Subject: Robotic lawn mower for private gardens

Hello,

Our dealers want a battery robotic lawn mower that looks after a family lawn unattended, inside a buried boundary wire. We plan on 50,000 machines a year. Please design it for us.

It should cut 280 mm wide. The owner must be able to set the cutting height from 25 to 50 mm without tools and without reaching underneath. It runs at 36 V and must mow for 4 hours on a charge at a mean draw of 78 W, moving at 0.4 m/s or faster. Our lawns have slopes of 35% and roots or slab edges 12 mm high.

It lives outdoors in sun, rain and wet clippings, and gets hosed down, so we ask for IP45. It has to stand in our shelter, which is 800 mm long, 600 mm wide and 330 mm high inside. One person carries it to the car, so please stay under 18 kg.

It must use our present charging dock, which it enters nose first. The dock's tongue is 25 mm thick and centred 125 mm above the lawn. Two sprung contacts on its flanks press outward on faces 88 mm apart, about 65 mm behind the machine's nose. They deliver 42 V at 5 A.

Children and pets will be about. The blade tips must stay at least 100 mm inside the machine's outline. It must notice when it runs into something, from whichever side. The blades must stop within 2 seconds when someone presses a stop key on top or lifts the machine, however they take hold of it.

Owners change blades themselves; everything else is done by our dealers with ordinary tools.

Kind regards

**Design reasoning**

## What the lawn asks of the machine

I work with 15.7 kg, or 154 N.

- **Slope, 35%:** 154 × 0.33 = 51 N, plus about 15 N rolling drag in grass. On wheels of 120 mm radius that is 66 × 0.12 / 2 = 4.0 N m each.
- **12 mm edge:** the drive wheels carry about 119 N. On the edge they bear 52 mm ahead of the axle; with the centre of mass at 74 mm and the casters' contact at 321 mm, their load grows to 154 × (321 − 74) / (321 − 52) = 141 N. Lifting them over takes 141 × 0.052 = 7.3 N m, or 3.7 N m each.
- **Bump:** at 0.5 m/s the machine holds ½ × 15.7 × 0.5² = 2 J. Stopped over 12 mm, that is about 160 N.
- **Energy:** 78 W × 4 h = 312 Wh.

## Two driven wheels, two casters, the disc between

| Choice | Taken | Weighed against | Why the other loses |
|---|---|---|---|
| Nose support | two casters, 198 mm apart | one on the centre line | to keep the same gap from the cutter it must stand 22 mm further forward, and it carries the whole nose load on soft ground |
| Wheel drive | 92:1 planetary gearmotor | direct hub motor | a hub motor must make 4.0 N m itself; behind the gear, 5 / 92 / 0.75 = 0.07 N m is enough |
| Height setting | whole motor slides on two rods | motor on a 150 mm swing arm | over 25 mm the arm tilts 9.6°; even if it is level in mid-range, the blade circle's edges end up 23 mm apart in height |
| Bump and lift sensing | floating hood over a sealed chassis | switch strip on the nose | a strip feels neither the flanks, the rear nor a lift |
| Covers | moulded | thermoformed | a formed sheet can't carry the screw wells and bosses under the skin |

The drive axle lies at x = 0, the battery behind it, the spindle 135 mm ahead and the caster swivels at 346 mm. I estimate 77% of the weight on the drive axle, which gives grip. Steering is by speed difference.

## Wheel drives that take the knocks in their own bearings

Each drive wheel hangs 37 mm outside its outer bearing, so the gearbox must not carry it. A moulded drive housing holds two 6901 bearings, 24 mm apart. With three times the static load, 180 N, the outer one sees 180 × 61 / 24 = 460 N, against a static rating of about 1.4 kN. The gear's carrier floats on an undersized stub of the 12 mm shaft.

| Axis | Needs | Has |
|---|---|---|
| Wheel | 4.0 N m on the slope | 5 N m rated, 10 peak, 40 rpm |
| Disc | torque in thick grass, to be tested | 0.4 N m at 2,400 rpm, 100 W |
| Height | about 18 N of hanging weight; the bellows' pull is to be tested | 80 N, 2 mm/s |

At 40 rpm the machine runs at 2π × 0.12 × 40 / 60 = 0.5 m/s.

## Blades that give way

Three loose blades hang on pins at 110 mm radius and reach to 140 mm. A blade weighs about 4 g, so at 2,400 rpm its pin holds 0.004 × 0.121 × 251² = 31 N. A blade that strikes a root folds back, where a rigid bar would pass the blow to the shaft. The blades run between a cutting disc below and a carrier disc above. One hand nut releases disc and blades together, so the owner needs no tool.

The motor sits in a cup on two 8 mm rods. An M8 screw of 1.25 mm pitch moves it, through gears of 18 and 38 teeth. The screw's lead angle is only 3.2°, so it holds its height without power. The stroke is 40 mm, from 60 down to 20 mm of cut, and a rubber bellows closes the gap between cup and housing. The controller bars cuts under 25 mm. There the pin bosses clear the ground by 19.7 mm; at 20 mm they would have only 14.7 mm.

## A hood that floats and lifts

Four hollow rubber posts carry the hood on ball joints. They let it move 12 mm back and 7 mm forward. Each ball stands on a plunger that rises 10 mm when the hood is lifted. Two magnets under the hood pass three-axis Hall sensors inside the sealed housing, one at the nose and one at the tail, so no switch or shaft pierces the wall.

The keys belong to the chassis and show through a window in the rear cover. The stop key opens two normally closed switches in series, which brake wheels and blades through their motor bridges, without the processors. Were the cutter's drive only cut, the blades would run on if the controller failed.

## Keeping a hose out

Lower and upper housing close on a silicone gasket, squeezed from 5 to 4 mm. At 1.2 N/mm over about 1.5 m it pushes with 1,800 N, or 140 N on each of 13 screws. Lip seals close the wheel shafts, and membranes cover the vents and the loudspeaker.

The power board's heat, about 5% of 78 W, leaves through a finned casting in the floor.

## Battery and dock

Thirty 18650 cells of 3.5 Ah, ten groups of three, give 36 V × 10.5 Ah = 378 Wh. Cells of 2.9 Ah would be cheaper, but their 313 Wh would cover the 312 Wh only with a new pack drained flat. The dock's tongue enters a mouth 110 × 48 mm in the bumper. It finds two bronze contacts, 88 mm apart, that are fixed to the chassis, so hood movement doesn't shift them.

## Pieces, materials and processes at 50,000 a year

| Pieces | Material | Process | What it asks of the shape |
|---|---|---|---|
| Top and rear cover, trim panel, wheel covers | ASA, for sun | injection moulding | 2.2 to 3 mm walls, draft, hidden gates |
| Hood frame, bumper | PP, for knocks | injection moulding | slides or pins for side holes |
| Lower housing, drive wheels, disc guard | PP-GF30 | injection moulding | ribs for stiffness; side slides for the drive seats |
| Upper housing | PC-ABS | injection moulding | gusseted screw lugs |
| Drive housings, caster forks, motor cup, discs | PA6-GF30 | injection moulding | crush ribs in the drive housings' bearing seats |
| Tyres | TPE | moulded over the wheels | parting at the crown |
| Wheel shafts | 42CrMo4 | turning, milling | bearing and seal seats in one chucking |
| Blades | stainless 420 | stamping, hardening, grinding | flat blank |
| Heat sink | A380 | die casting | tapered fins |
| Controller bracket | galvanised DX51D | stamping | one open section |
| Gaskets, bellows, posts | silicone, EPDM, natural rubber | die cutting, rubber moulding | plain sections |

Bought in: all motors, bearings, shaft seals, cells, ball joints, ultrasonic units, switches, electrical plugs and fastening screws.

## Leads, assembly and service

The wheel motors' leads leave at their inner ends and run along the floor in open saddles. The cutter's lead hangs in a loop that follows the stroke. Slack lets the upper housing be held 180 mm up, and the hood 300 mm, with everything still plugged in.

Build order:

1. Drives, height unit, power board, controller and battery go into the lower housing from above or from the sides.
2. The upper housing closes it.
3. Casters, wheels and posts follow.
4. The hood is plugged in and locked with four screws.
5. Guard and disc go on from below.

A dealer reaches a wheel screw by levering off its cap. The height motor's pinion slides on its shaft under a clip. Pressed on, it would cover that motor's screws and have to be pulled off first. With clip, pinion and screws off, the motor drops 12.8 mm to leave its bridge, and has 155 − 141 = 14 mm of room below.

## Check against the brief

| Target | Verdict |
|---|---|
| 280 mm cut | met: blade tips at 140 mm radius |
| Height 25 to 50 mm, no tools | range met: 25 to 60 mm, by motor; no key is reserved for it, so the owner sets it from a phone, by the controller's radio |
| 0.4 m/s | met: 0.5 m/s |
| 4 h at 78 W | energy met with a new pack: of its 378 Wh, 1 − 312 / 378 = 17% stays in hand for cut-off and wear; how many charges that lasts is to be tested |
| 35% slope | torque met, 4.0 of 5 N m; grip on wet grass to be tested |
| 12 mm edges | torque met, 3.7 of 5 N m; clearance at the lowest cut, 25 mm, is 19.7 mm on the flat but only about 10 mm while the machine tilts over a slab edge, 19.7 − 12 = 7.7 mm over a root between casters and drive wheels, and less where the tyre lugs sink in, so the disc may touch there; this and grip on a wet edge to be tested |
| IP45 | to be tested, once the cutter motor's shaft has a seal where it leaves the cup; the model has none there |
| 800 × 600 × 330 mm | met: about 703 × 524 × 286 mm |
| 18 kg | met: 15.7 kg |
| Dock | met on firm ground: contact faces 88 mm apart, 60 to 80 mm behind the nose; the mouth leaves 142 − 137.5 = 4.5 mm above the tongue, so if tests show the nose sinking further, it must be cut higher |
| Boundary wire | to be tested, with the coils of the sensor board in the nose |
| Tips 100 mm inside | met with the hood centred: 255 − 140 = 115 mm at the side; a push there may move it in by 15 mm at most, which still needs a stop |
| Bump from any side | to be tested; the hood's sideways travel must be worked out first |
| Blades stop in 2 s | to be tested: the stop key's circuit brakes the blades itself, as it does the wheels, in case the controller fails |
| Any lift noticed | missed: a lift by the wheels or chassis leaves the hood down, and the design has no other sensor for it; the casters need sprung stems with sensors that feel them unload, and the drive wheels load sensors for a lift at the tail, since a tilt sensor would take one under 19° for a 35% slope; drive wheels lifted by hand stay loaded, so a motion sensor must also notice a sudden tilt; all to be tested with every grip and on slopes, where a 35% climb leaves both casters together only 154 × 0.94 × 0.23 × (1 − 0.35 / 0.45) = 7 N to tell from a lift |
| Owner changes blades | to be tested: no tool is needed, but the self-locking nut may turn stiffly on levers 54 mm across |
| Dealer service, ordinary tools | met: wheel drives, boards and battery come out by their screws, and so does the height motor once its pinion's clip is levered off; the battery is welded shut and replaced whole |

Two more weak spots stay open. The cutter motor has no fan or sink, so it slows above 100 °C in its winding and rests at 120 °C; if it can't mow for 4 hours in summer heat, its cup needs a metal heat path. On a climb the casters go light at an estimated 45%, which leaves limited reserve for a jerky start. Lest it tip back, the controller keeps starts, and braking while it backs downhill, to 0.4 m/s², under half the 9.81 × 0.94 × (0.45 − 0.35) = 0.9 m/s² that lifts the nose, and backs downhill at no more than 0.05 m/s, so that it still stops in 0.05² / (2 × 0.4) = 3 mm, within the hood's 7 mm of forward movement. It must also stop wheels and blades when the casters unload, which waits for their sensors. The stop key's circuit brakes harder than that, so its stop while backing downhill is to be tested.

## Blades that can turn in a lifted mower

The model that follows doesn't have the sensors at casters and drive wheels yet, nor the motion sensor. They hold up its release.

design.py (build123d, millimetres) builds the pieces and their assembly, and ends with product, the parts list, where each made piece names the folder of its shop programs. Its other words: bodies: what moves as one, the first standing still; joins: how the copies of a body hold; joints: a tree, each at 0 in the pose drawn; after: joints that move first; holds_by: the pair that keeps a setting, or hand, or load; stops: copies that meet at the end of a range; loops: pins that close a linkage; couples: gears, screws, belts and cables; rolls: how it runs on the floor; cables: drawn only; order: each copy with the way it comes from, and how far; show: about six seconds of the product at work; along: threaded on before the wire is fixed; flexes: a piece that bends as the hinge; slings: cloth or cord fast to two bodies; bends: pressed aside as the other moves; yearly: how many are made in a year; spec: the ratings, loads, sizes and flows of such a product; drives: what moves each axis; tools: tool points with their payload; unit: two parts of one bought reducer or screw. Part 1 of 4:

FILE: design.py
"""Robotic lawn mower: x runs forward from the drive axle, y to the left, z up from the lawn."""
import functools
import math

from build123d import *


rect = lambda x0, x1, y0, y1, r=0: [(x0, y0, r), (x1, y0, r), (x1, y1, r), (x0, y1, r)]

WALL = 3.0
DRAFT = math.tan(math.radians(1.5))
RIB_DRAFT = math.tan(math.radians(0.7))
SHUT_OFF = math.tan(math.radians(5))  # edges along which cavity and core meet
SEAM = 0.4  # gap between panels of the hood

GATE_WELL = (8, 0.7)  # room for the stub of a sprue, in the face that the moulding bears on
PILOT, CLEAR = 0.8, 1.1  # holes for screws in plastic, as shares of the screw
GLUE_GAP = 0.2  # on the diameter of a glued seat
BOARD = 1.6

# Hood. Outlines are corners (x, y, radius); those in halves are mirrored about y = 0.
ROOF = [  # x, crown, upper crease (y, z), lower crease (y, z), cheek's y at CHEEK_Z
    (-220, 246, 140, 235, 202, 182, 210),
    (-135, 264, 172, 254, 213, 214, 222),
    (-55, 278, 201, 266, 223, 238, 232),
    (20, 285, 209, 270, 229, 247, 240),
    (95, 283, 202, 267, 231, 228, 245),
    (170, 275, 190, 260, 231, 217, 247),
    (245, 264, 175, 251, 231, 216, 247),
    (320, 251, 156, 240, 231, 218, 247),
    (395, 236, 130, 228, 231, 209, 247),
    (475, 220, 96, 217, 231, 196, 247)]
CHEEK_Z, CHEEK_FOOT = 110, 131
SEAM_X, SEAM_LIP = 20, 9
FACE_PLAN = [(0, 280), (200, 251), (292, 221, 120), (452, 111, 44), (464, 0, 700)]  # trim panel and light guide, at FACE_Z
FACE_Z = 170
BROW_Z, LIGHT_HEIGHT, LIGHT_JOINT, LIGHT_PLAY = 215, 13, 1.2, 0.1
LED_WALL, LED_CLEAR, LED_THICK, LED_END_Z = (6, 8.8), 3, 1.6, 137  # the strip's wall: depths behind the face, and under the brow
BROW = [(205, 80), (287, BROW_Z, 45), (490, BROW_Z), (490, 80)]  # lower edge of the top cover, (x, z)
TAIL_PLAN, TAIL_TOP_PLAN = [(-208, 0, 600), (-164, 270), (60, 270)], [(-215, 0, 260), (-95, 270), (60, 270)]  # rear cover: its corners fall away upward
TAIL_PLANS_Z, TAIL_Z, TAIL_ROUND, BROW_ROUND = (120, 300), 168, 8, 3
WINDOW = [(-119, 0, 330), (-98, 110, 16), (-40, 138, 200), (60, 162)]
WINDOW_FOOT = 246
BADGE_X, BADGE_D, BADGE_SINK = 350, 104, 0.8
BUMPER_PLAN = [(100, 263.5), (262, 260, 400), (338, 244, 160), (477, 147, 60), (494, 0, 700)]  # at LEDGE_Z
BUMPER_X, BUMPER_ROUND = 156, 5
LEDGE_Z, BAR_Z, RAMP = 128, 174, (224, 163)  # the ledge climbs a ramp between two y to the upper bar
SKIRT_Z, SKIRT_LEAN, SKIRT_FLANGE = 58, 0.07, 36
FALL, FALL_X = 0.014, 330  # ledge and skirt close in toward the nose, about that x
LEDGE_PLAN = [(100, 249), (290, 237, 200), (338, 232, 120), (471, 141, 52), (487, 0, 700)]  # seam to the trim panel; it leans along the flank
SKIRT_PLAN = [(100, 270), (262, 256, 400), *BUMPER_PLAN[2:]]  # the flange under the skirt ends SKIRT_FLANGE inside this
PILLAR_PLAN = [(330, 190), (467, 104, 34), (472, 0, 700)]
SCOOP = [(370, 102), (468, 88, 40), (520, 66), (520, 150), (370, 145)]  # between the two bars, (x, z)
GUSSET = [(88, 410), (160, 500)]  # its foot and its top: z, x
GUSSET_Y, GUSSET_SWEEP = 122, 0.32
MOUTH = rect(-55, 55, 94, 142, 4)
ARCH_OPENING = [(146, 30), (131, 250, 136), (-134, 250, 136), (-153, 30)]
ARCH_LIP = [(156, 30), (142, 262, 147), (-145, 262, 147), (-165, 30)]
ARCH_ROOT = [(190, 30), (176, 261, 178), (-174, 261, 172), (-194, 30)]
ARCH_Y = (197, 262)
ARCH_ROOM, TAIL_LAND_Z = 1, 192  # the rear cover's room beside each arch; the height at which its edge on the arch ends in a land
FRAME_PLAN = [(-199, 75, 300), (-173, 230, 14), (-40, 252, 700), (220, 259.5)]  # at FRAME_Z
FRAME_Z, APRON_Z, APRON_X, APRON_Y = 120, 68, -165, 212
STRIP_Z, STRIP_Y, STRIP_DEPTH = (126, 158), 165, 12
SONAR_Y, SONAR_Z, SONAR_D = 76, 186, 19
FRONT_MOUNT, REAR_MOUNT, MOUNT_TOP = (308, 152), (-102, 166), 229
WELL_D = 15
SOCKET_D, SOCKET_NOSE, FUNNEL = 14, 9.2, (17.5, 9)  # the ball socket's body and cone; mouth and depth of its seat
TRIM_SCREWS = [(345, 164), (438, 58)]
LIGHT_HOLES = (12.5, 11.5)  # round those screws' bosses: the inner pair locates the light guide, the outer pair has room
ARCH_SCREWS, ARCH_LEDGE_Z = [(52, 182), (-45, 182)], 240
APRON_SCREW, PEDESTAL_Z = (-176, 60), 215
SKIRT_SCREW = (188, 236)
NOSE_SCREW, NOSE_LUG_X = (30, 160), (461, 465)  # (y, z)
STRIP_SCREW_Y = 40
HOOD_BOARD, HOOD_BOARD_Z, HOOD_BOARD_PEG = (376, 416, -44, 44), 219.5, (383, 37)
POT_Z, POT_WALL, POT_EAR, POT_SCREW = (212, 224), 2, 2.5, (396, 56)  # the cap in which that board is potted
MAGNETS, MAGNET_DROP = [(332, 214), (-156, 239.5)], 26  # front and rear: x and seat; from the seat down to the magnet's face

# Housings
TUB_PLAN = [(-135, 144, 25), (255, 144, 30), (305, 62, 25), (385, 52, 18)]  # outside of the wall, at RIM_Z
TUB_WALL, SUMP_Z, FLOOR_Z, NOSE_Z, RIM_Z, JOINT_Z = 3.5, 66, 88, 114, 160, 164
TUB_SIDE = [(-160, SUMP_Z), (-57, SUMP_Z, 6), (-50, FLOOR_Z, 6), (288, FLOOR_Z, 6), (302, NOSE_Z, 6), (420, NOSE_Z), (420, 200), (-160, 200)]
FLANGE_PLAN, FLANGE_Z = [(-159, 142, 14), (-138, 182, 12), (-68, 182, 8), (-48, 169, 8), (335, 169, 14), (372, 100, 30), (444.5, 62, 12)], 156  # its nose stops the hood
GROOVE, GASKET_SIZE = (-5.5, 0.5), (4, 1.8, 5)  # the groove's sides as insets; the gasket's foot, crown and free height
HOUSING_SCREWS = [(-150, 0), *((x, s * y) for x, y in ((-148, 129), (-58, 159), (70, 159), (225, 159), (294, 109), (372, 69)) for s in (1, -1))]
LUG_ROOT, LUG_END, LUG_GUSSET = 25, 7.5, 8  # the lid's lugs: half width at the wall, reach past the screw, and where their gussets stand
LID_PEG, LID_PEG_D = (146, 158), 5
FLANGE_RIBS = [((-102, 142), (-102, 178)), ((120, 142), (120, 166)), ((172, 142), (172, 166)), ((262, 128), (288, 152)), ((286, 90), (328, 152)),
               ((288, 152), (328, 152))]
CASTER_RIBS = [(346, 55), (291, 82)]  # where they leave the wall
LID_Z, LID_NOSE_Z = 230, 182
LID_SIDE = [(-160, 150), (-160, LID_Z), (230, LID_Z, 12), (292, LID_NOSE_Z, 12), (420, LID_NOSE_Z), (420, 150)]
MOUNT_PITCH, MOUNT_FOOT, MOUNT_SPIGOT, POST_TOP, BALL_Z = 40, 4, (10, 3.4), 200, 211
LEAN_Z, LEAN = 176, (-20, 11)  # the posts lean about that height, so that the hood floats 12 back and 7 forward
LIFT, PLUNGER_D, PLUNGER_HEAD, PLUNGER_BUSH = 10, 7.9, (11, 4), (8, 10, 12)  # the hood rises freely by LIFT at every post
SERVICE_PORT, SERVICE_D = (-94, -120), 20
CHARGE_GROMMET, HOOD_SOCKET, GROMMET_D = (350, 0), (205, -70), 12
SPEAKER, SPEAKER_D = (62, -98), 40
SPEAKER_MEMBRANE_D = 36  # over the sound holes, so that no rain stands in the cone
VENT = (120, 108)
FLOOR_CLIPS, LID_CLIPS, CLIP_POST = [(x, 116) for x in (98, 126, 154, 182)], [(110, 128), (160, 128)], 10

# Wheel drives. Heights are along the axle, outward from the seat of the drive housing (DRIVE_Y) or from the wheel's middle (WHEEL_Y).
AXLE_Z, WHEEL_Y, DRIVE_Y = 120, 226, 162
GEAR_D, GEAR_LENGTH, WHEEL_MOTOR_D, WHEEL_MOTOR_LENGTH, WHEEL_RATIO = 45, 58, 42, 64, 92
COLLAR_D, DRIVE_GASKET = 54, (1.5, 1.2)  # the gasket free and squeezed
DRIVE_SCREWS = [(34 * math.cos(math.radians(a)), 34 * math.sin(math.radians(a))) for a in (40, 180, -40)]
GEAR_SCREW_R, SCREW_RING_SEAT, DRIVE_FLANGE, DRIVE_NOSE = 19, 0.8, 4, 37
SHAFT_D, SHAFT_FLATS, SHAFT_COLLAR, SHAFT_ENDS = 12, 9.5, (15, 30, 44), (-15, 70.5)  # collar: diameter, from, to
SHAFT_STUB = (11.85, 9.35)  # diameter and flats of the end on which the gear's carrier floats
DRIVE_BEARINGS = (0, 24)  # 6901
TYRE_R, TYRE_HALF, LUGS, LUG_R = 114.5, 21, 20, AXLE_Z
RIM_R, RING_R, HUB_FACE = 110, (98.5, 102), 7
COVER_R, COVER_FACE, SPOKES = 98, 26, 5
POCKET = [(21, 0, 3), (39, 16, 4), (83, 10, 4)]
FORK_WINDOW = [(58, 0, 3), (82, 27, 2), (87, 0, 60)]
CAP_D, COVER_SCREW_R = 32, 46
CAP_CATCH, CAP_BARB, CAP_FINGERS = 13.5, 0.5, 6

# Casters
CASTER, CASTER_R, CASTER_HALF, TRAIL = (346, 99), 44, 15, 25
CROWN_Z, SWIVEL_BEARINGS = (92, 108), (112, 155)  # 6800
CASTER_BEARINGS, ARM_Y = (-15, -2), (18, 26, 32)  # 608; the arm's inner face, nut seat and rim
FORK_SIDE = [(-39, 31, 12), (-12, 31, 12), (17, 94, 10), (17, CROWN_Z[1], 4), (-17, CROWN_Z[1], 4), (-39, 62, 30)]

# Cutting unit, at its highest. Plan sizes are from the spindle
SPINDLE_X, CUT_D, CUT_Z, STROKE = 135, 280, 60, 40
WELL_R, WELL_Z, BASE_Z, BASE_SCREW_R = 57, 135, (137, 141), 74
ROD_Y, ROD_D, ROD_Z, ROD_BOSS_Z = 77, 8, (99, 213), 226
CUP_R, CUP_Z, GUIDE_LENGTH, CUP_GATE_X = 45, (94, 211), 55, 35
BRIDGE_Z, LEAD_X, LEAD_PITCH, NUT_Z = (211, 215), -60, 1.25, 205
MODULE, PINION_TEETH, GEAR_TEETH, TEETH_Z = 1, 18, 38, (218, 224)
PINION_Y, PINION_HUB_Z = MODULE * (PINION_TEETH + GEAR_TEETH) / 2, BRIDGE_Z[1] + 0.5
PINION_TOP, PINION_GROOVE = 222, (3.2, 222.05, 222.7)  # the motor's shaft is grooved for a DIN 6799 clip: diameter, from, to
HOME_SWITCH = (-30, -50)
MOTOR_SEAT_D = 8.6  # the motor is screwed down on four seats, through its pad
MOTOR_D, MOTOR_Z, MOTOR_SCREW_R, GUARD_SCREW_R = 52, (99.5, 175.5), 20, 35.5
DISC_R, DISC_WALL, DISC_HUB_Z, PIN_R, PIN_D, BLADE_GAP = 121, 2.5, 73, 110, 6, 1.4
BLADE, PIN_PLAY, SPACER_ANGLE = (38, 18, 0.9), 0.8, 20
GUARD_MOUTH, GUARD_RAMP = 10, (20, 50)  # ahead of the spindle the guard's rim climbs this far above the blades, between two x
DRIVER_D, DRIVER_FLAT, DRIVER_Z, DRIVER_SEAT = 20, 8, (58, 91), DISC_HUB_Z + 2 * WALL  # three flats, that far from the axis
CROSS_PIN, CROSS_PIN_Z = (3, 18), 87

# Battery and electronics
BATTERY_X, CELL_PITCH, CELL_ROWS, CELL_GROUPS = -94, 19.5, 3, 10
STRIP, PAD = 0.2, (3, 2)  # cell strip; foam pad free and squeezed
CASE_WALL, CASE_GAP, CASE_TONGUE, PACK_GROMMET_Y = 2.2, 0.8, 1.5, -27
CASE_Z, CASE_GATE_Y = SUMP_Z + TUB_WALL, 15
CELL_Z = CASE_Z + CASE_WALL + PAD[1] + STRIP
BATTERY_SCREW, BATTERY_FOOT = (18, 113), 108
SINK_X, SINK_WINDOW, SINK_SCREW, PLINTH_Z = 252, rect(-20, 20, -54, 54, 6), (21, 69), 104
SINK_Z, POWER_BOARD, POWER_Z, THERMAL_PAD = 105.5, (-30, 30, -78, 78), 111.5, rect(-14, 14, -58, 58, 3)
BRACKET, BRACKET_Z, BRACKET_SCREW, SHEET = (34, 51, 70), (118, 150), (43, 55), 1.5  # half width of the hat, reach of the feet, half length
BRACKET_WINDOW = (26, -36, 0, 36)  # diameter, and where along y
STANDOFFS, CONTROL_BOARD, CONTROL_Z = (25, 59), (-56, 38, -66, 66), 158
SENSOR_BOARD, SENSOR_SCREW, SENSOR_Z = (308, 368, -38, 38), (338, 32), 173
LIFT_BOARD, LIFT_SCREW, LIFT_Z = (-129, -107, -21, 21), (-118, 16), 218
CONTACT_SCREW, CONTACT_Y, CONTACT_Z = (422, 26), 44, 110
PLUGS = {"Power plug": (8, 8.5, 16), "Motor plug": (15.7, 7.4, 17), "Cutter plug": (18.7, 7.4, 17), "Wide plug": (22.4, 5.8, 10), "Small plug": (12.4, 5.8, 10),
         "Sealed plug": (11.1, 8.5, 22), "Link plug": (24.9, 5.8, 10), "Height plug": (17.4, 5.8, 10), "Home plug": (9.9, 5.8, 10)}
SOCKETS = {  # on each board's own plan: reference, plug, x, y, angle
    "Power board": [("J1", "Power plug", 20, -52, 90), ("J2", "Power plug", 22, 8, 90), ("J3", "Motor plug", -21, 50, 90), ("J4", "Motor plug", -21, -50, 90),
                    ("J5", "Cutter plug", -21, 0, 90), ("J6", "Link plug", 23, 47, 90)],
    "Controller board": [("J1", "Link plug", 0, 60, 0), ("J2", "Wide plug", -31, 20, 90), ("J3", "Wide plug", 32, 11, 90), ("J4", "Home plug", 32, -14, 90),
                         ("J5", "Small plug", 0, -60, 0), ("J6", "Height plug", 32, 39, 90)],
    "Panel board": [("J1", "Wide plug", -76, 20, 90), ("J2", "Small plug", -76, -4, 90), ("J3", "Small plug", -76, -22, 90)],
    "Sensor board": [("J1", "Wide plug", 314, 0, 90)],
    "Lift board": [("J1", "Small plug", -112, 0, 90)],
    "Hood board": [(ref, "Sealed plug", 408, y, 90) for ref, y in (("J1", 33), ("J2", 11), ("J3", -33), ("J4", -11))]}

# Control panel
PANEL_PLAN, PANEL_Z, PANEL_ROUND = [(-110, 0, 320), (-90, 101, 12), (-36, 129, 200), (27, 138, 12)], (232, 250), 4
BIG_KEY, BIG_KEY_AT = [(-13, 56, 5), (-13, 114, 5), (-54, 102, 5), (-54, 56, 5)], (-33, 82)
SMALL_KEY, SMALL_KEYS_AT = rect(-13.5, 13.5, -12.5, 12.5, 3), [(-30, 31), (-30, 0), (-30, -31)]
BIG_BEZEL, SMALL_BEZEL = (6.5, 2.4), (2.2, 0.7)  # width and height
KEY_Z, KEY_TRAVEL = (245, 254), 1
LIGHT_SEGMENT, LIGHT_SEGMENTS, LIGHT_PITCH = (4.4, 10), 20, 12
RAIN_X, RAIN_HALF, RAIN_D, RAIN_BEND = (-67, -75), 45, 2, 3
BIG_KEY_STEMS, SWITCH, SWITCH_GAP = 24, (6, 3.5), 0.3  # a big key's two stems apart; a switch's width and height; air above it
KEYMAT_PLAN, KEYMAT_BASE, PANEL_BOARD_Z = [(-49, 36, 6), (-61, 50, 6), (-61, 107, 6), (-7, 122, 4)], 2.5, 238
KEYMAT_RIM, KEY_WELL_WALL = (1.5, 1.2), 1.6  # the mat's rim free and squeezed; how far the well's wall stands on it
DRAIN, DRAIN_Y = (8, 5), (111, 140)  # the duct at each end of the key well
PANEL_SEAT, PANEL_GASKET = 2.2, 3  # under the screws' heads; the gasket's free height
PANEL_BOARD_PLAN, PANEL_SCREWS = [(-82, 80), (-61, 109), (-6, 124), (21, 124)], [(13, 112), (13, 38), (-57.5, 24), (-68.5, 84)]
GATE_TAB = (6, 10)  # it carries the panel's gate out past the gasket
PANEL_PORT, PANEL_UPSTAND = rect(-83, -69, -35, 35, 4), 4.5  # for the panel's plugs


SIDE = Plane.XZ  # outlines in (x, z), heights along -y
FRONT = Plane.YZ  # outlines in (y, z), heights along x


def both(half):
    """An outline from its left half."""
    return half + [(c[0], -c[1], *c[2:]) for c in half[::-1] if c[1]]


def across(half):
    """An outline in (y, z) from its left half."""
    return half + [(-c[0], *c[1:]) for c in half[::-1] if c[0]]


def sides(*points):
    """Each point and its mirror image."""
    return [(x, s * y) for x, y in points for s in (1, -1)]


def polar(r, angle, about=(0, 0)):
    return about[0] + r * math.cos(math.radians(angle)), about[1] + r * math.sin(math.radians(angle))


def outline(corners, z=0.0, inset=0.0):
    """A closed wire at height z round corners (x, y, radius), drawn in by inset."""
    points = [Vector(c[0], c[1], z) for c in corners]
    hand = math.copysign(1, sum(a.cross(b).Z for a, b in zip(points, points[1:] + points[:1])))
    turns = []
    for k, (point, corner) in enumerate(zip(points, corners)):
        a, b = (point - points[k - 1]).normalized(), (points[(k + 1) % len(points)] - point).normalized()
        point += Vector(-a.Y - b.Y, a.X + b.X) * (hand * inset / (1 + a.dot(b)))
        angle = math.atan2(a.cross(b).Z, a.dot(b))
        r = max(corner[2] - inset * math.copysign(1, angle * hand), 0.4) if len(corner) > 2 and corner[2] else 0
        back = r * abs(math.tan(angle / 2))
        turns.append((point - a * back, point + (b - a).normalized() * (r / math.cos(angle / 2) - r), point + b * back) if r else (point,))
    edges = []
    for turn, following in zip(turns, turns[1:] + turns[:1]):
        if len(turn) == 3:
            edges.append(Edge.make_three_point_arc(*turn))
        edges.append(Edge.make_line(turn[-1], following[0]))
    return Wire(edges)


def tiers(corners, *levels, on=Plane.XY):
    """A body on one outline, through levels (height, inset)."""
    return Solid.make_loft([on * outline(corners, z, inset) for z, inset in levels], ruled=True)


def prism(corners, z0, z1, draft=0.0, inset=0.0, on=Plane.XY):
    """A body on one outline that narrows by draft from z0 toward z1."""
    if not draft:
        return Solid.extrude(on * Face(outline(corners, z0, inset)), on.z_dir * (z1 - z0))
    return tiers(corners, (z0, inset), (z1, inset + draft * abs(z1 - z0)), on=on)


def dished(corners, z0, z1, draft, inset, radius):
    """A prism whose end at z1 is rounded all round."""
    least = inset + draft * abs(z1 - z0) + 1.2 * radius
    body = prism([(x, y, max(r, least)) for x, y, r in corners], z0, z1, draft, inset)
    return body.fillet(radius, body.edges().filter_by_position(Axis.Z, z1 - 0.01, z1 + 0.01))


def between(first, z0, second, z1, inset=0.0, on=Plane.XY):
    """A body from one outline to another."""
    return Solid.make_loft([on * outline(first, z0, inset), on * outline(second, z1, inset)], ruled=True)


def turned(profile, x=0, y=0, on=Plane.XY):
    """A round body from its half section (r, z, corner radius), upright at x, y."""
    return on * (Pos(x, y) * Solid.revolve(Plane.XZ * Face(outline(profile)), 360, Axis.Z))


def peg(d, z0, z1, x=0, y=0, draft=0.0, on=Plane.XY):
    """A cylinder, or a cone that narrows by draft from z0 toward z1."""
    return turned([(0, z0), (d / 2, z0), (d / 2 - draft * abs(z1 - z0), z1), (0, z1)], x, y, on)


def slab(x0, x1, y0, y1, z0, z1):
    return Solid.make_box(abs(x1 - x0), abs(y1 - y0), abs(z1 - z0), Plane((min(x0, x1), min(y0, y1), min(z0, z1))))


def hexagon(flats, z0, z1, draft=0.0):
    return prism([polar(flats / math.sqrt(3), 60 * k) for k in range(6)], z0, z1, draft)


def pair(shape):
    """A feature and its mirror image."""
    return [shape, shape.mirror(Plane.XZ)]


def round_about(shape, count, start=0):
    return [shape.rotate(Axis.Z, start + 360 * k / count) for k in range(count)]


def cut(*tools):
    add(list(tools), mode=Mode.SUBTRACT)


def keep(tool):
    add(tool, mode=Mode.INTERSECT)


def round_root(wire, radius):
    """Rounds the inside corner that runs along a wire."""
    fillet([e for e in edges() if all(wire.distance_to(e @ t) < 0.2 for t in (0.2, 0.7))], radius)


def common(first, *others):
    for other in others:
        first = (first & other).solids()[0]
    return first


def pilot(screw, mouth, floor, x=0, y=0, on=Plane.XY):
    """The cored hole for a thread-forming screw, with its lead-in."""
    way, bore = math.copysign(0.5, mouth - floor), PILOT * screw / 2
    return turned([(0, floor), (bore - abs(mouth - floor) * 0.01, floor), (bore, mouth - way), (bore + 1, mouth + way), (0, mouth + way)], x, y, on)


def bosses(*sets):
    """Adds sets (points, screw, tip, root) of screw bosses that stand on a wall at root, cored down to it."""
    add([peg(2 * screw + 0.5, tip, root - math.copysign(0.5, tip - root), x, y, -RIB_DRAFT) for points, screw, tip, root in sets for x, y in points])
    cut(*(pilot(screw, tip, root, x, y) for points, screw, tip, root in sets for x, y in points))


def holes(points, d, z0, z1, on=Plane.XY):
    cut(*(peg(d, z0, z1, x, y, on=on) for x, y in points))


def gate_well(z, x, y=0):
    """Sinks the well for a sprue's stub in a face that looks up."""
    d, depth = GATE_WELL
    cut(peg(d + 4 * depth, z + depth, z - depth, x, y, 1))


CRUSH, CRUSH_RIB = 0.12, 0.8  # how far a bearing flattens the ribs of its moulded seat; their radius


def crush_ribs(outside, floor, mouth, x=0, y=0, crush=CRUSH):
    """Six ribs along the seat of a bearing or rod, with a lead-in at its mouth."""
    way = math.copysign(1, mouth - floor)
    one = turned([(0, floor - 0.3 * way), (CRUSH_RIB + 0.02, floor - 0.3 * way), (CRUSH_RIB - 0.02, mouth - 1.2 * way), (0.2, mouth), (0, mouth)],
                 outside / 2 - crush + CRUSH_RIB, 0)
    return [Pos(x, y) * each for each in round_about(one, 6, 15)]


def rib(a, b, root, tip, thick=2.0):
    """A rib between two points of the plan, thick at its root."""
    way = (Vector(*b) - Vector(*a)).normalized() * (thick / 2)
    corners = [(a[0] - way.Y, a[1] + way.X), (a[0] + way.Y, a[1] - way.X), (b[0] + way.Y, b[1] - way.X), (b[0] - way.Y, b[1] + way.X)]
    return prism(corners, root, tip, RIB_DRAFT)


def roof_section(x, crown, y1, z1, y2, z2, y3, depth):
    """Crown, shoulder facets and cheeks at x, depth under the skin."""
    lines = [Vector(y1, 2 * (z1 - crown)).normalized(), Vector(y2 - y1, z2 - z1).normalized(), Vector(y3 - y2, CHEEK_Z - z2).normalized()]
    blends = []
    for (y, z), a, b, size in zip(((y1, z1), (y2, z2)), lines, lines[1:], (9, 7)):
        corner = Vector(y, z) + Vector(a.Y + b.Y, -a.X - b.X) * (depth / (1 + a.dot(b)))
        blends.append((corner - a * (size - depth / 3), corner, corner + b * (size - depth / 3)))
    start, foot = blends[0][0], Vector(y3 - depth, CHEEK_Z)
    half = [blends[0], (blends[0][2], blends[1][0]), blends[1], (blends[1][2], foot)]
    flip = lambda p: Vector(-p.X, p.Y)
    runs = [(flip(start), Vector(0, start.Y - start.X * lines[0].Y / lines[0].X), start), *half, (foot, flip(foot)),
            *([flip(p) for p in run[::-1]] for run in half[::-1])]
    return Wire([Edge.make_bezier(*((x, p.X, p.Y) for p in run)) for run in runs])


@functools.cache
def roof(depth=0.0):
    """The body under both covers, depth under their skin."""
    return Solid.make_loft([roof_section(*row, depth) for row in ROOF])


def face_body(depth=0.0):
    return tiers(both(FACE_PLAN), (100, depth - (FACE_Z - 100) * DRAFT), (300, depth + (300 - FACE_Z) * DRAFT))


def rounded_roof(walls, radius, depth=0.0):
    """The roof inside walls, with the edges between the two rounded."""
    body, shells = common(roof(depth), walls), (walls.shell(), roof(depth).shell())
    foot = body.bounding_box().min.Z
    return body.fillet(radius - depth, [e for e in body.edges() if abs((e @ 0.5).X) > 100 and (e @ 0.5).Z > foot + 1
                                        and all(shell.distance_to(e @ 0.5) < 0.01 for shell in shells)])


def tail_body(depth=0.0):
    return rounded_roof(between(both(TAIL_PLAN), TAIL_PLANS_Z[0], both(TAIL_TOP_PLAN), TAIL_PLANS_Z[1], depth), TAIL_ROUND, depth)


def below_brow(depth=0.0):
    """All that lies ahead of and under the top cover's edge."""
    return prism(BROW, -300, 300, inset=depth, on=SIDE)


def arch_body(depth=0.0):
    return between(ARCH_ROOT, -ARCH_Y[0], ARCH_LIP, -ARCH_Y[1], depth, SIDE)


def frame_body(depth=0.0):
    return tiers(both(FRAME_PLAN), (40, depth - (FRAME_Z - 40) * DRAFT), (280, depth + (280 - FRAME_Z) * DRAFT))


def deck_body(depth=0.0):
    """All that lies between the skirt's lower edge and the ledge."""
    def section(x):
        fall = (x - FALL_X) * FALL
        return across([(290, SKIRT_Z + fall), (290, LEDGE_Z - fall), (RAMP[0], LEDGE_Z - fall, 25), (RAMP[1], BAR_Z - fall, 12)])
    return between(section(100), 100, section(530), 530, depth, FRONT)


def hull_body(depth=0.0):
    return tiers(both(BUMPER_PLAN), (40, depth + (LEDGE_Z - 40) * SKIRT_LEAN), (190, depth - (190 - LEDGE_Z) * SKIRT_LEAN))


def scoop(depth=0.0):
    """The hollow between the two bars, outside the pillars and their gussets."""
    def gusset(z, x):
        y = GUSSET_Y + (x - 300) * 2 * DRAFT
        return outline([(300, GUSSET_Y), (x, y), (x - (280 - y) * GUSSET_SWEEP, 280), (300, 280)], z, depth * 1.2)
    gussets = pair(Solid.make_loft([gusset(*level) for level in GUSSET], ruled=True))
    return prism(SCOOP, -280, 280, inset=-depth, on=SIDE).cut(prism(both(PILLAR_PLAN), 50, 170, inset=depth), *gussets)


@functools.cache
def skin(x, y):
    """The plane that touches the covers' skin over x, y."""
    point, normal = max(roof().find_intersection_points(Axis((x, y, 0), (0, 0, 1))), key=lambda hit: hit[0].Z)
    return Plane(point, z_dir=normal)


def skin_z(x, y):
    return skin(x, y).origin.Z


def under_skin(shape, x, y):
    """A feature at x, y, ended in the middle of the cover's wall."""
    return shape.split(skin(x, y).offset(-WALL / 2), Keep.BOTTOM)


def skirt_z(x):
    return SKIRT_Z + (x - FALL_X) * FALL


def apron_x(z):
    return FRAME_PLAN[0][0] + (z - FRAME_Z) * DRAFT


def hanging_bosses(*sets, screw=5):
    """Adds sets (points, tip) of bosses under a cover's skin."""
    add([under_skin(peg(2 * screw + 0.5, tip, skin_z(x, y) + 5, x, y, -RIB_DRAFT), x, y) for points, tip in sets for x, y in points])
    cut(*(pilot(screw, tip, skin_z(x, y) - WALL - 1, x, y) for points, tip in sets for x, y in points))


def screw_wells(point):
    """Adds the two wells in which locking screws hold a cover on its mounts.
    Under each a funnel of six ribs leads the ball socket in, and grips its cone as the screw draws it up."""
    z, (mouth, depth) = skin_z(*point), FUNNEL
    foot = MOUNT_TOP - depth
    add(pair(under_skin(peg(mouth + 3.6, foot, z + 10, *point, -RIB_DRAFT), *point)))
    cut(*pair(peg(WELL_D, MOUNT_TOP + WALL, z + 10, *point, -RIB_DRAFT)))
    cone = peg(mouth, foot, MOUNT_TOP + 2, draft=(mouth - SOCKET_NOSE) / 2 / depth)
    ribs = round_about(rib((3, 0), (mouth / 2 + 1, 0), MOUNT_TOP + 1, foot + 0.5, 1.8) - cone, 6)
    cut(*pair(Pos(*point) * peg(mouth + 0.1, foot - 1, MOUNT_TOP, draft=RIB_DRAFT).cut(*ribs)))
    holes(sides(point), 6.6, MOUNT_TOP - 1, MOUNT_TOP + WALL + 1)


def make_top_cover():
    with BuildPart() as cover:
        add(rounded_roof(face_body(-WALL), BROW_ROUND))
        keep(prism([(SEAM_X - 2, CHEEK_FOOT), (500, CHEEK_FOOT), (500, 300), (SEAM_X + 0.3, 300)], -300, 300, on=SIDE))
        lip = common(prism(rect(0, SEAM_X + WALL, -140, 140), 290, 260, RIB_DRAFT * 2), prism(rect(-10, 40, -136, 136), 290, 260, SHUT_OFF)) - roof(SEAM_LIP)
        cut(common(roof(WALL), face_body()) - lip)
        cut(below_brow(), *pair(arch_body(-SEAM)))
        cut(peg(BADGE_D, 220, 270, BADGE_X) - roof(BADGE_SINK))
        rib_x = BADGE_X + BADGE_D / 2 + 2
        add(Pos(rib_x, 0, skin_z(rib_x, 0)) * Rot(0, 11.5, 0) * prism(rect(0, 17, -1.4, 1.4), -1.2, 0.9, 0.3))
        screw_wells(FRONT_MOUNT)
        hanging_bosses((sides(*TRIM_SCREWS), BROW_Z - LIGHT_HEIGHT), (sides(ARCH_SCREWS[0]), ARCH_LEDGE_Z), (sides(POT_SCREW), POT_Z[0] + POT_EAR),
                       ([(MAGNETS[0][0], 0)], MAGNETS[0][1]))
    return cover.part


def make_badge_plate():
    with BuildPart() as badge:
        add(common(Location((BADGE_X, 0, 0), 180) * peg(BADGE_D - 0.8, 220, 270), roof(-0.7)))
        cut(roof(BADGE_SINK - 0.08))
    return badge.part


def window_body(wall=0.0):
    """The window over the control panel, with its bevel; wall grows it."""
    def ring(inset, drop):
        tilt = Pos(WINDOW[0][0], 0, skin_z(WINDOW[1][0], WINDOW[1][1]) - drop) * Rot(0, -5.5, 0) * Pos(-WINDOW[0][0], 0, 0)
        return tilt * outline(both(WINDOW), 0, inset - wall)
    return Solid.make_loft([outline(both(WINDOW), WINDOW_FOOT - (not wall), 0.8 - wall), ring(0, 6 + wall / 2), ring(-24, -14 + wall / 2)], ruled=True)


def make_rear_cover():
    with BuildPart() as cover:
        add(tail_body())
        cut(tail_body(WALL) - window_body(WALL))
        keep(prism([(-250, TAIL_Z), (SEAM_X - 1.5 - SEAM, TAIL_Z), (SEAM_X + 0.3 - SEAM, 300), (-250, 300)], -300, 300, on=SIDE))
        root = ARCH_Y[0] - ARCH_ROOM
        arch = Solid.make_loft([SIDE * outline(corners, -y, -SEAM) for corners, y in zip((ARCH_ROOT, ARCH_ROOT, ARCH_LIP), (root, *ARCH_Y))], ruled=True)
        notch = prism([(root - (TAIL_LAND_Z - TAIL_Z) * SHUT_OFF, TAIL_Z), (270, TAIL_Z), (270, TAIL_LAND_Z), (root, TAIL_LAND_Z)], -250, 0, on=FRONT)
        cut(window_body(), *pair(arch))
        cut(*pair(notch))
        screw_wells(REAR_MOUNT)
        hanging_bosses((sides(ARCH_SCREWS[1]), ARCH_LEDGE_Z), (sides(APRON_SCREW), PEDESTAL_Z), ([(MAGNETS[1][0], 0)], MAGNETS[1][1]))
    return cover.part


def make_hood_frame(side_holes=True):
    with BuildPart() as frame:
        apron = lambda depth: prism(rect(-260, APRON_X + depth * 2, -APRON_Y, APRON_Y), TAIL_Z - SEAM - depth, 40, -DRAFT, depth * 0.99)
        inner_arch = between(ARCH_ROOT, 1 - ARCH_Y[0], ARCH_LIP, -ARCH_Y[1], WALL * 1.1, SIDE)
        add([apron(0), *pair(arch_body())])
        keep(frame_body())
        cut(prism(ARCH_OPENING, -300, 300, on=SIDE))
        y, z = ARCH_Y[0], ARCH_LEDGE_Z
        hook = prism([(y + 1, z - WALL), (y + 1, 265), (y - WALL - 0.6, 265), (y - WALL - 1, z), (y - 25, z), (y - 25, z - WALL)], -100, 100, on=FRONT)
        add([lug for x, _ in ARCH_SCREWS
             for lug in pair(common(hook, prism(rect(x - 13, x + 13, 0, 300), z - WALL - 1, 270, SHUT_OFF), prism(ARCH_ROOT, -300, 0, inset=1, on=SIDE)))])
        inner_arch -= prism([(0, 220), (y - 1.2, 220), (y - 0.2, 270), (0, 270)], -100, 100, on=FRONT)  # draft on the backs of the lugs
        cut(common(apron(WALL).fuse(*pair(inner_arch)), frame_body(WALL)))
        foot = lambda x: skirt_z(x) + WALL
        cut(prism([(-250, 20), (250, 20), (250, foot(250)), (100, foot(100)), (-100, APRON_Z), (-250, APRON_Z)], -300, 300, on=SIDE))
        holes(sides(*ARCH_SCREWS), 5 * CLEAR, 230, 245)
        add(pair(peg(21, TAIL_Z - SEAM - WALL, PEDESTAL_Z, *APRON_SCREW, DRAFT)))
        cut(*pair(peg(15.5, TAIL_Z - 5, PEDESTAL_Z - WALL, *APRON_SCREW, DRAFT)))
        holes(sides(APRON_SCREW), 5 * CLEAR, PEDESTAL_Z - 5, PEDESTAL_Z + 1)
        x, y = SKIRT_SCREW
        tab = prism([(x - 22, y - 8), (x + 8, y - 8, 7), (x + 8, y + 8, 7), (x - 26, y + 8)], 50, foot(x) + WALL)
        add(pair(common(tab.fuse(peg(11, 50, foot(x) + 18, x, y, RIB_DRAFT)), deck_body(WALL)) - arch_body(WALL / 2)))
        cut(*pair(pilot(5, foot(x), 90, x, y)))
        if side_holes:
            holes([(y, sum(STRIP_Z) / 2) for y in (STRIP_SCREW_Y, -STRIP_SCREW_Y)], 4 * CLEAR, -210, -190, FRONT)
    return frame.part


def make_rear_strip():
    with BuildPart() as strip:
        face = rect(-STRIP_Y, STRIP_Y, *STRIP_Z, 8)
        add(common(frame_body(-STRIP_DEPTH), prism(face, -170, -220, 0.06, on=FRONT)))
        cut(common(frame_body(2.5 - STRIP_DEPTH), prism(face, -169, -220, 0.06, 2.5, FRONT)))
        z = sum(STRIP_Z) / 2
        for y in (STRIP_SCREW_Y, -STRIP_SCREW_Y):
            add(peg(8.5, apron_x(z) - STRIP_DEPTH + 1.5, -190, y, z, RIB_DRAFT, FRONT))
            holes([(y, z)], 4 * PILOT, apron_x(z) - STRIP_DEPTH + 2.4, -185, FRONT)
        cut(frame_body())
    return strip.part


def make_bumper(side_holes=True):
    with BuildPart() as bumper:
        add(common(hull_body(), deck_body()))
        fillet([e for e in bumper.edges() if e.center().X > 110 and e.bounding_box().size.Z < 60 and hull_body().shell().distance_to(e @ 0.5) < 0.01],
               BUMPER_ROUND)
        cut(scoop())
        room = common(hull_body(WALL), deck_body(WALL))
        room = room.fillet(BUMPER_ROUND - WALL,
                           [e for e in room.edges() if e.center().X > 110 and e.bounding_box().size.Z < 60 and hull_body(WALL).shell().distance_to(e @ 0.5) < 0.01])
        cut(room - scoop(WALL))
        cut(slab(0, BUMPER_X, -300, 300, 0, 200), *pair(arch_body(-SEAM)))
        cut(prism(both(LEDGE_PLAN), 110, 200) - deck_body(WALL + 0.5))
        cut(prism(both(SKIRT_PLAN), 40, 70, inset=SKIRT_FLANGE))
        cut(prism(MOUTH, 480, 460, DRAFT, on=FRONT))
        for y in (NOSE_SCREW[0], -NOSE_SCREW[0]):
            add(common(peg(10.5, NOSE_LUG_X[1], 500, y, NOSE_SCREW[1], -RIB_DRAFT, FRONT), hull_body(WALL / 2)))
            holes([(y, NOSE_SCREW[1])], 5 * PILOT, NOSE_LUG_X[0], 490, FRONT)
        if side_holes:
            holes(sides(SKIRT_SCREW), 5 * CLEAR, 40, 70)
    return bumper.part


def trim_tab(point, r, depth):
    """The plan of a tab from the trim panel's wall to a screw."""
    wall = outline(both(FACE_PLAN), 0, depth).closest_points(Vertex(*point, 0))[0] - Vector(*point)
    angle = math.degrees(math.atan2(wall.Y, wall.X))
    return [(*polar(math.hypot(u, v), angle + math.degrees(math.atan2(v, u)), point), c)
            for u, v, c in ((-r, -r, r - 1), (wall.length, -r, 0), (wall.length, r, 0), (-r, r, r - 1))]


def make_trim_panel(side_holes=True):
    with BuildPart() as trim:
        add(common(face_body(), below_brow(LIGHT_HEIGHT)))
        add(common(prism(both(LEDGE_PLAN), 110, 200, inset=SEAM), deck_body(), slab(BROW[0][0] + 28, 500, -300, 300, 110, 200)))
        cut(face_body(WALL), deck_body(WALL), slab(0, 500, -300, 300, 0, 110))
        # a shelf and a wall carry the LED strip behind the light guide; a notch takes its lead
        top, (face, back) = BROW_Z - LIGHT_HEIGHT, LED_WALL
        inside = [prism(both(FACE_PLAN), BROW_Z, 100, RIB_DRAFT, back), slab(0, 500, -300, 300, 0, LED_END_Z)]
        add(common(face_body(WALL / 2), below_brow(LIGHT_HEIGHT)).cut(below_brow(LIGHT_HEIGHT + WALL), *inside))
        add(common(face_body(face), below_brow(LED_CLEAR)).cut(below_brow(LIGHT_HEIGHT + 1), *inside))
        cut(prism(rect(445, 454.5, -2.5, 2.5), top + 2, BROW_Z, -DRAFT))
        add([tab for point in TRIM_SCREWS for tab in pair(prism(trim_tab(point, 8, back - 0.5), top - WALL, top))])
        holes(sides(*TRIM_SCREWS), 5 * CLEAR, top - 5, top + 1)
        y, z = NOSE_SCREW
        add(pair(prism(rect(NOSE_LUG_X[0] - 0.1, NOSE_LUG_X[1] + 0.1, y - 8, y + 8), BAR_Z - 3.5, z - 7, RIB_DRAFT)))
        if side_holes:
            holes([(y, z), (-y, z)], 5 * CLEAR, 450, 470, FRONT)
            holes([(SONAR_Y, SONAR_Z), (-SONAR_Y, SONAR_Z)], SONAR_D, 440, 470, FRONT)
    return trim.part


def make_light_guide():
    with BuildPart() as guide:
        add(common(face_body(), below_brow()))
        cut(face_body(WALL), below_brow(LIGHT_HEIGHT - LIGHT_PLAY), slab(0, 500, -300, 300, 0, CHEEK_FOOT))
        add([tab for point in TRIM_SCREWS for tab in pair(prism(trim_tab(point, 9, 2.8), BROW_Z, BROW_Z - 2.5, DRAFT))])
        for point, d in zip(TRIM_SCREWS, LIGHT_HOLES):
            holes(sides(point), d, BROW_Z - 5, BROW_Z + 1)
        cut(prism(rect(450, 470, -LIGHT_JOINT / 2, LIGHT_JOINT / 2), BROW_Z - LIGHT_HEIGHT - 1, BROW_Z + 1, -RIB_DRAFT) - face_body(0.8))
    return guide.part


def make_led_strip():
    """Its board is cut in a zigzag, so that it bends edgewise too. Its back sticks to the trim panel, and it shines at the light guide."""
    with BuildPart() as strip:
        add(common(face_body(LED_WALL[0] - LED_THICK), below_brow(3.5)))
        cut(face_body(LED_WALL[0] - 0.05), below_brow(LIGHT_HEIGHT - 1.5), slab(0, 500, -300, 300, 0, LED_END_Z + 2))
    return strip.part


def rounded_shell(plan, side, z0, z1, radius, depth):
    """A housing's body from its plan and its side outline, with the edges between the two rounded."""
    walls = prism(both(plan), z0, z1, DRAFT, depth)
    body = common(walls, prism(side, -200, 200, inset=depth, on=SIDE))
    return body.fillet(max(radius - depth, 1.5),
                       [e for e in body.edges() if abs(e.center().Z - z0) > 8 and abs((e % 0.5).Z) < 0.97 and walls.shell().distance_to(e @ 0.5) < 0.01])


def ring(corners, z0, z1, outer, inner, draft=0.0):
    """A wall along an outline, between two insets; draft thins it toward z1."""
    return prism(corners, z0, z1, draft, outer) - prism(corners, z0, z1, -draft, inner)


def spread(x, point):
    """Four places round x on the centre line."""
    return sides((x - point[0], point[1]), (x + point[0], point[1]))


BASE_SCREWS = [polar(BASE_SCREW_R, 60 * k, (SPINDLE_X, 0)) for k in range(6)]
MOUNTS = sides(FRONT_MOUNT, REAR_MOUNT)
MOUNT_SCREWS = [(x + dx * MOUNT_PITCH / 2, y) for x, y in MOUNTS for dx in (-1, 1)]
INNER_FLOOR = FLOOR_Z + TUB_WALL
AXLE = Plane((0, DRIVE_Y, AXLE_Z), (1, 0, 0), (0, 1, 0))


@functools.cache
def tub():
    """The lower housing without what the side slides form."""
    with BuildPart() as housing:
        add(rounded_shell(TUB_PLAN, TUB_SIDE, RIM_Z, 50, 5, 0))
        add(prism(both(FLANGE_PLAN), RIM_Z, FLANGE_Z, DRAFT))
        add(prism(both(TUB_PLAN), RIM_Z, JOINT_Z, DRAFT, GROOVE[0] - 2.5))
        round_root(outline(both(TUB_PLAN), FLANGE_Z), TUB_WALL / 2)
        round_root(outline(both(TUB_PLAN), RIM_Z, GROOVE[0] - 2.5), TUB_WALL / 2)
        # ribs under the flange, and the sockets of the casters
        wall = outline(both(TUB_PLAN), 0, 2)
        add([rib(point, tuple(wall.closest_points(Vertex(*point, 0))[0])[:2], FLANGE_Z + 1, 142, 2.6) for point in HOUSING_SCREWS])
        add([r for foot, edge in FLANGE_RIBS for r in pair(rib(foot, edge, FLANGE_Z + 1, 145, 2.6))])
        add([*(r for foot in CASTER_RIBS for r in pair(rib(foot, CASTER, FLANGE_Z + 1, NOSE_Z + 6, 3.4))),
             *pair(peg(26.5, FLANGE_Z + 1, SWIVEL_BEARINGS[0], *CASTER, RIB_DRAFT))])
        groove = ring(both(TUB_PLAN), JOINT_Z + 1, RIM_Z, GROOVE[0] - 0.1, GROOVE[1] + 0.1, DRAFT)
        cut(rounded_shell(TUB_PLAN, TUB_SIDE, JOINT_Z + 1, 50, 5, TUB_WALL), groove.fillet(0.9, groove.edges().group_by(Axis.Z)[0]))
        low, high = SWIVEL_BEARINGS
        add([*(turned([(0, 138), (6, 138), (6.3, FLANGE_Z + 1), (6.1, JOINT_Z), (0, JOINT_Z)], x, y) for x, y in HOUSING_SCREWS),
             *(peg(11, FLANGE_Z + 1, 144, x, y, RIB_DRAFT) for x, y in MOUNT_SCREWS),
             *(peg(MOUNT_SPIGOT[0], RIM_Z - 1, RIM_Z + MOUNT_SPIGOT[1], x, y, RIB_DRAFT) for x, y in MOUNT_SCREWS),
             *(peg(13, RIM_Z - 1, 178, x, y, RIB_DRAFT) for x, y in sides(CONTACT_SCREW)),
             *pair(turned([(0, RIM_Z - 1), (LID_PEG_D / 2 + 0.1, RIM_Z - 1), (LID_PEG_D / 2, JOINT_Z + 4), (1, JOINT_Z + 8), (0, JOINT_Z + 8)], *LID_PEG))])
        cut(*pair(turned([(0, low - 1), (10.5, low - 1), (9.68, low + 0.5), (9.6, low + 5), (8.7, low + 5), (8.2, high), (9.6, high), (9.68, RIM_Z - 0.5),
                          (10.5, RIM_Z + 0.5), (0, RIM_Z + 0.5)], *CASTER)),
            *(pilot(6, JOINT_Z, 137, x, y) for x, y in HOUSING_SCREWS), *(pilot(5, RIM_Z + MOUNT_SPIGOT[1], 143, x, y) for x, y in MOUNT_SCREWS),
            *(pilot(6, FLANGE_Z, 179, x, y) for x, y in sides(CONTACT_SCREW)))
        add([r for x, y in sides(CASTER) for r in crush_ribs(19, low + 5, low + 0.6, x, y) + crush_ribs(19, high, RIM_Z - 0.6, x, y)])
        # floor ribs, the well of the cutting unit and the plinth of the power module
        fence = PACK_HALF[1] + CASE_GAP + CASE_WALL + 1.3
        add([peg(2 * WELL_R + 13, INNER_FLOOR - 1, WELL_Z, SPINDLE_X, 0, DRAFT), Pos(SINK_X, 0) * prism(SINK_WINDOW, INNER_FLOOR - 1, PLINTH_Z, DRAFT, -5.8)])
        round_root(Pos(SPINDLE_X, 0, INNER_FLOOR) * Wire.make_circle(WELL_R + 6.5), TUB_WALL / 2)
        round_root(Pos(SINK_X, 0) * outline(SINK_WINDOW, INNER_FLOOR, -5.8), TUB_WALL / 2)
        add([*(rib((x, -140), (x, 140), INNER_FLOOR - 1, INNER_FLOOR + 5, 2.4) for x in (-26, 26)),
             *(r for x in (90, 190) for r in pair(rib((x, 40), (x, 140), INNER_FLOOR - 1, INNER_FLOOR + 7, 2.4))),
             *(rib(polar(60, 60 * k, (SPINDLE_X, 0)), point, INNER_FLOOR - 1, WELL_Z - 6, 3) for k, point in enumerate(BASE_SCREWS)),
             *pair(rib((BATTERY_X - 12, fence), (BATTERY_X + 12, fence), SUMP_Z + 2, 86, 2.4))])
        cut(turned([(0, FLOOR_Z - 1), (WELL_R + 3, FLOOR_Z - 1), (WELL_R + 1.8, WELL_Z - 3), (WELL_R, WELL_Z - 3), (WELL_R, WELL_Z + 1), (0, WELL_Z + 1)],
                   SPINDLE_X),
            Pos(SINK_X, 0) * tiers(SINK_WINDOW, (FLOOR_Z - 1, -2.4), (PLINTH_Z - 3.5, -2), (PLINTH_Z - 2.5, -0.2), (PLINTH_Z + 1, 0)),
            peg(SERVICE_D, SUMP_Z - 1, CASE_Z + 1, *SERVICE_PORT), peg(GROMMET_D, NOSE_Z - 1, NOSE_Z + 5, *CHARGE_GROMMET))
        bosses((BASE_SCREWS, 6, BASE_Z[0], INNER_FLOOR), (spread(SINK_X, SINK_SCREW), 5, SINK_Z, INNER_FLOOR),
               (spread(0, BRACKET_SCREW), 5, BRACKET_Z[0], INNER_FLOOR),
               (spread(BATTERY_X, BATTERY_SCREW), 6, BATTERY_FOOT, SUMP_Z + TUB_WALL))
        clip_posts(sides(*FLOOR_CLIPS), INNER_FLOOR, 1)
        gate_well(CASE_Z, BATTERY_X, CASE_GATE_Y)
    return housing.part


def clip_posts(points, root, way):
    add([peg(9, root + way * CLIP_POST, root - way * 0.5, x, y, -RIB_DRAFT) for x, y in points])
    cut(*(pilot(4, root + way * CLIP_POST, root, x, y) for x, y in points))


def make_lower_housing():
    with BuildPart() as housing:
        add(tub())
        root = TUB_PLAN[0][1] - 2.6 - DRIVE_Y
        add(pair(peg(COLLAR_D, root, -DRIVE_GASKET[1], draft=RIB_DRAFT, on=AXLE)))
        add([b for x, y in DRIVE_SCREWS for b in pair(peg(10.5, 0, root, x, y, -RIB_DRAFT, AXLE))])
        cut(*pair(turned([(0, -24), (GEAR_D / 2 + 0.2, -24), (GEAR_D / 2 + 0.45, -2), (GEAR_D / 2 + 1.5, -0.9), (0, -0.9)], on=AXLE)))
        cut(*(hole for x, y in DRIVE_SCREWS for hole in pair(pilot(5, 0, -18.5, x, y, AXLE))))
    return housing.part


def make_main_gasket():
    """Silicone of 40 Shore A. Its narrow crown gives 1 mm under about 1.2 N a millimetre."""
    with BuildPart() as gasket:
        middle, (foot, crown, height) = sum(GROOVE) / 2, GASKET_SIZE
        add(ring(both(TUB_PLAN), RIM_Z, RIM_Z + height, middle - foot / 2, middle + foot / 2, (foot - crown) / 2 / height))
    return gasket.part


def lid_lug(point, gussets=True):
    """A lug from the lid's wall out to a point, with a gusset up the wall on each side of it."""
    foot = outline(both(TUB_PLAN)).closest_points(Vertex(*point, 0))[0]
    reach = Vector(*point) - foot
    place, end = Location(foot, (0, 0, math.degrees(math.atan2(reach.Y, reach.X)))), reach.length + LUG_END
    half = LUG_END + 3.5
    parts = [prism(both([(-2, LUG_ROOT if gussets else 2 * LUG_END), (end, half if gussets else LUG_END - 1, 4)]), JOINT_Z, JOINT_Z + WALL)]
    if gussets:
        top = (LID_Z if foot.X < LID_SIDE[2][0] else LID_NOSE_Z) - 6
        wedge = prism([(-8, JOINT_Z), (end - 3, JOINT_Z), (end - 3, JOINT_Z + WALL + 1), (-DRAFT * (top - JOINT_Z) - 1, top), (-8, top)], -20, 20, on=SIDE)
        parts += pair(common(rib((-7, LUG_GUSSET), (end, LUG_GUSSET), JOINT_Z + 1, top + 1, 2.8), wedge))
    return [place * part for part in parts]

def make_upper_housing():
    with BuildPart() as lid:
        under, nose = LID_Z - WALL, LID_NOSE_Z - WALL
        add(rounded_shell(TUB_PLAN, LID_SIDE, JOINT_Z, 240, 4.5, 0))
        add(prism(both(TUB_PLAN), JOINT_Z, JOINT_Z + WALL, inset=GROOVE[0] - 2.5))
        round_root(outline(both(TUB_PLAN), JOINT_Z + WALL), WALL / 2)
        add([part for point in HOUSING_SCREWS for part in lid_lug(point)] + [part for point in sides(LID_PEG) for part in lid_lug(point, False)])
        cut(rounded_shell(TUB_PLAN, LID_SIDE, JOINT_Z - 1, 240, 4.5, WALL))
        holes(HOUSING_SCREWS, 6 * CLEAR, JOINT_Z - 1, JOINT_Z + 4)
        # a hole and a slot find the lower housing's pegs; then two pins enter the bridge, and hold the tops of the guide rods
        (x, y), r = LID_PEG, LID_PEG_D / 2 + 0.2
        holes([LID_PEG], 2 * r, JOINT_Z - 1, JOINT_Z + 4)
        cut(prism(rect(x - r, x + r, -y - r - 1, -y + r + 1, r - 0.1), JOINT_Z - 1, JOINT_Z + 4))
        tip = ROD_BOSS_Z - 5
        add(pair(turned([(2.5, under + 1), (4.55, under + 1), (4.4, tip + 0.8), (3.8, tip), (2.6, tip)], SPINDLE_X, ROD_Y)))
        add([rib((x, -140.5), (x, 140.5), under + 1, under - 7) for x in (-100, -45, 32)])
        # under the control panel: screw wells, ribs that back the board under the keys and their seal, and an upstand round the port
        seat = PANEL_BOARD_Z - BOARD
        add([rib((-31, -100), (-31, 100), LID_Z - 1, seat), ring(both(KEYMAT_PLAN), LID_Z - 1, seat, KEY_WELL_WALL / 2, KEY_WELL_WALL / 2 + 2, RIB_DRAFT),
             prism(PANEL_PORT, LID_Z - 1, LID_Z + PANEL_UPSTAND, DRAFT, -2)])
        add([peg(14, LID_Z - 1, seat, x, y, DRAFT) for x, y in sides(*PANEL_SCREWS)])
        cut(*(peg(9.2, under - 1, seat - PANEL_SEAT, x, y, DRAFT) for x, y in sides(*PANEL_SCREWS)))
        holes(sides(*PANEL_SCREWS), 4 * CLEAR, under, seat + 1)
        cut(prism(PANEL_PORT, under - 1, seat, RIB_DRAFT, -0.1))
        add(peg(SPEAKER_D + 4.5, under + 1, under - 6, *SPEAKER, RIB_DRAFT))
        holes([SPEAKER], SPEAKER_D, under - 7, under)
        holes([SPEAKER, *(polar(10, 60 * k, SPEAKER) for k in range(6))], 5, under - 1, LID_Z + 1)
        holes(sides(VENT), 6, under - 1, LID_Z + 1)
        holes([HOOD_SOCKET], 12.2, under - 1, LID_Z + 1)
        bosses((sides(SENSOR_SCREW), 3, SENSOR_Z - 1, nose), (sides(LIFT_SCREW), 3, LIFT_Z, under))
        clip_posts(sides(*LID_CLIPS), under, -1)
    return lid.part


def make_service_plug():
    with BuildPart() as plug:
        r = SERVICE_D / 2
        add(turned([(0, -2), (r + 4, -2), (r + 4, 0), (r + 0.15, 0), (r + 0.15, TUB_WALL + 0.1), (r + 0.6, TUB_WALL + 0.8), (r - 0.8, 7), (r - 2.3, 7), (r - 2.5, 0.5), (0, 0.5)]))
    return plug.part


def make_hood_mount():
    """A hollow rubber post, 70 Shore A, that leans when the hood is bumped; a brass bush in its top guides the plunger.
    Washers squeeze its foot until they bear on the housing's spigots."""
    with BuildPart() as mount:
        foot, (_, bush, length) = RIM_Z - POST_TOP, PLUNGER_BUSH
        add(prism(rect(-MOUNT_PITCH / 2 - 9, MOUNT_PITCH / 2 + 9, -12.5, 12.5, 10), foot, foot + MOUNT_FOOT, DRAFT))
        add(turned([(0, foot + 1), (11, foot + 1), (10.8, foot + 8), (9.5, 0, 1), (0, 0)]))
        cut(turned([(0, foot - 1), (7, foot - 1), (6.5, -length, 0.8), (0, -length)]), peg(bush, -length - 1, 1))
        holes([(-MOUNT_PITCH / 2, 0), (MOUNT_PITCH / 2, 0)], MOUNT_SPIGOT[0] - 0.4, foot - 1, foot + MOUNT_FOOT + 1)
    return mount.part


PLUNGER_LENGTH, PLUNGER_TAP, PLUNGER_KEY = PLUNGER_BUSH[2] + LIFT, (10, 13), (5, 2.5)  # thread and drill depth; hexagon socket


def make_lift_plunger():
    """Origin at its top, into which the ball stud is screwed. The stud's hexagon rests on the bush; the head meets the bush when the hood is lifted."""
    with BuildPart() as plunger:
        r, (head, height), (thread, depth), (key, key_depth) = PLUNGER_D / 2, PLUNGER_HEAD, PLUNGER_TAP, PLUNGER_KEY
        foot = -PLUNGER_LENGTH - height
        add(turned([(3, 0), (r - 0.3, 0), (r, -0.3), (r, -PLUNGER_LENGTH), (head / 2, -PLUNGER_LENGTH), (head / 2, foot, 0.6), (0, foot), (0, -depth - 1.5),
                    (2.5, -depth), (2.5, -thread), (3, -thread)]))
        with BuildSketch(Plane.XY.offset(foot)):
            RegularPolygon(key / 2, 6, major_radius=False)
        extrude(amount=key_depth, mode=Mode.SUBTRACT)
    return plunger.part


def make_contact_holder():
    """Open to the front and below: the dock's tongue slides in between the two contacts."""
    with BuildPart() as holder:
        x = CONTACT_SCREW[0]
        add(prism(rect(x - 22, x + 40, -53, 53, 6), FLANGE_Z, CONTACT_Z - 2, -DRAFT))
        keep(prism(rect(x - 40, x + 16, -70, 70), FLANGE_Z + 1, CONTACT_Z - 3, 2 * DRAFT))
        cut(prism(rect(x - 22, x + 60, -53, 53, 6), FLANGE_Z - WALL, CONTACT_Z - 3, -DRAFT, WALL))
        holes(sides(CONTACT_SCREW), 6 * CLEAR, FLANGE_Z - 5, FLANGE_Z + 1)
        cut(*pair(prism(rect(x - 30, x - 15, CONTACT_Y - 5, CONTACT_Y + 3), CONTACT_Z + 10, CONTACT_Z - 3, -2 * DRAFT)))
    return holder.part


CONTACT = dict(width=20, thick=0.8, radius=2.5, tab=9)


def make_charge_contact():
    """Origin at its screw, on the holder's face."""
    with BuildPart() as contact:
        t, r, reach, drop = CONTACT["thick"], CONTACT["radius"], CONTACT_Y - CONTACT_SCREW[1], FLANGE_Z - WALL - CONTACT_Z
        section = [(-CONTACT["tab"], 0), (reach + t, 0, r + t), (reach + t, -drop), (reach, -drop), (reach, -t, r), (-CONTACT["tab"], -t)]
        add(prism(section, -CONTACT["width"] / 2, CONTACT["width"] / 2, on=FRONT))
        fillet([e for e in contact.edges().filter_by(GeomType.LINE) if e.length < t + 0.01], 1)
        holes([(0, 0)], 6.6, -2, 1)
    return contact.part


# Wheel drives
def double_flat(d, flats, z0, z1):
    return common(peg(d, z0, z1), slab(-d, d, -flats / 2, flats / 2, z0, z1))


GEAR_SCREWS = [polar(GEAR_SCREW_R, 90 * k + 45) for k in range(4)]
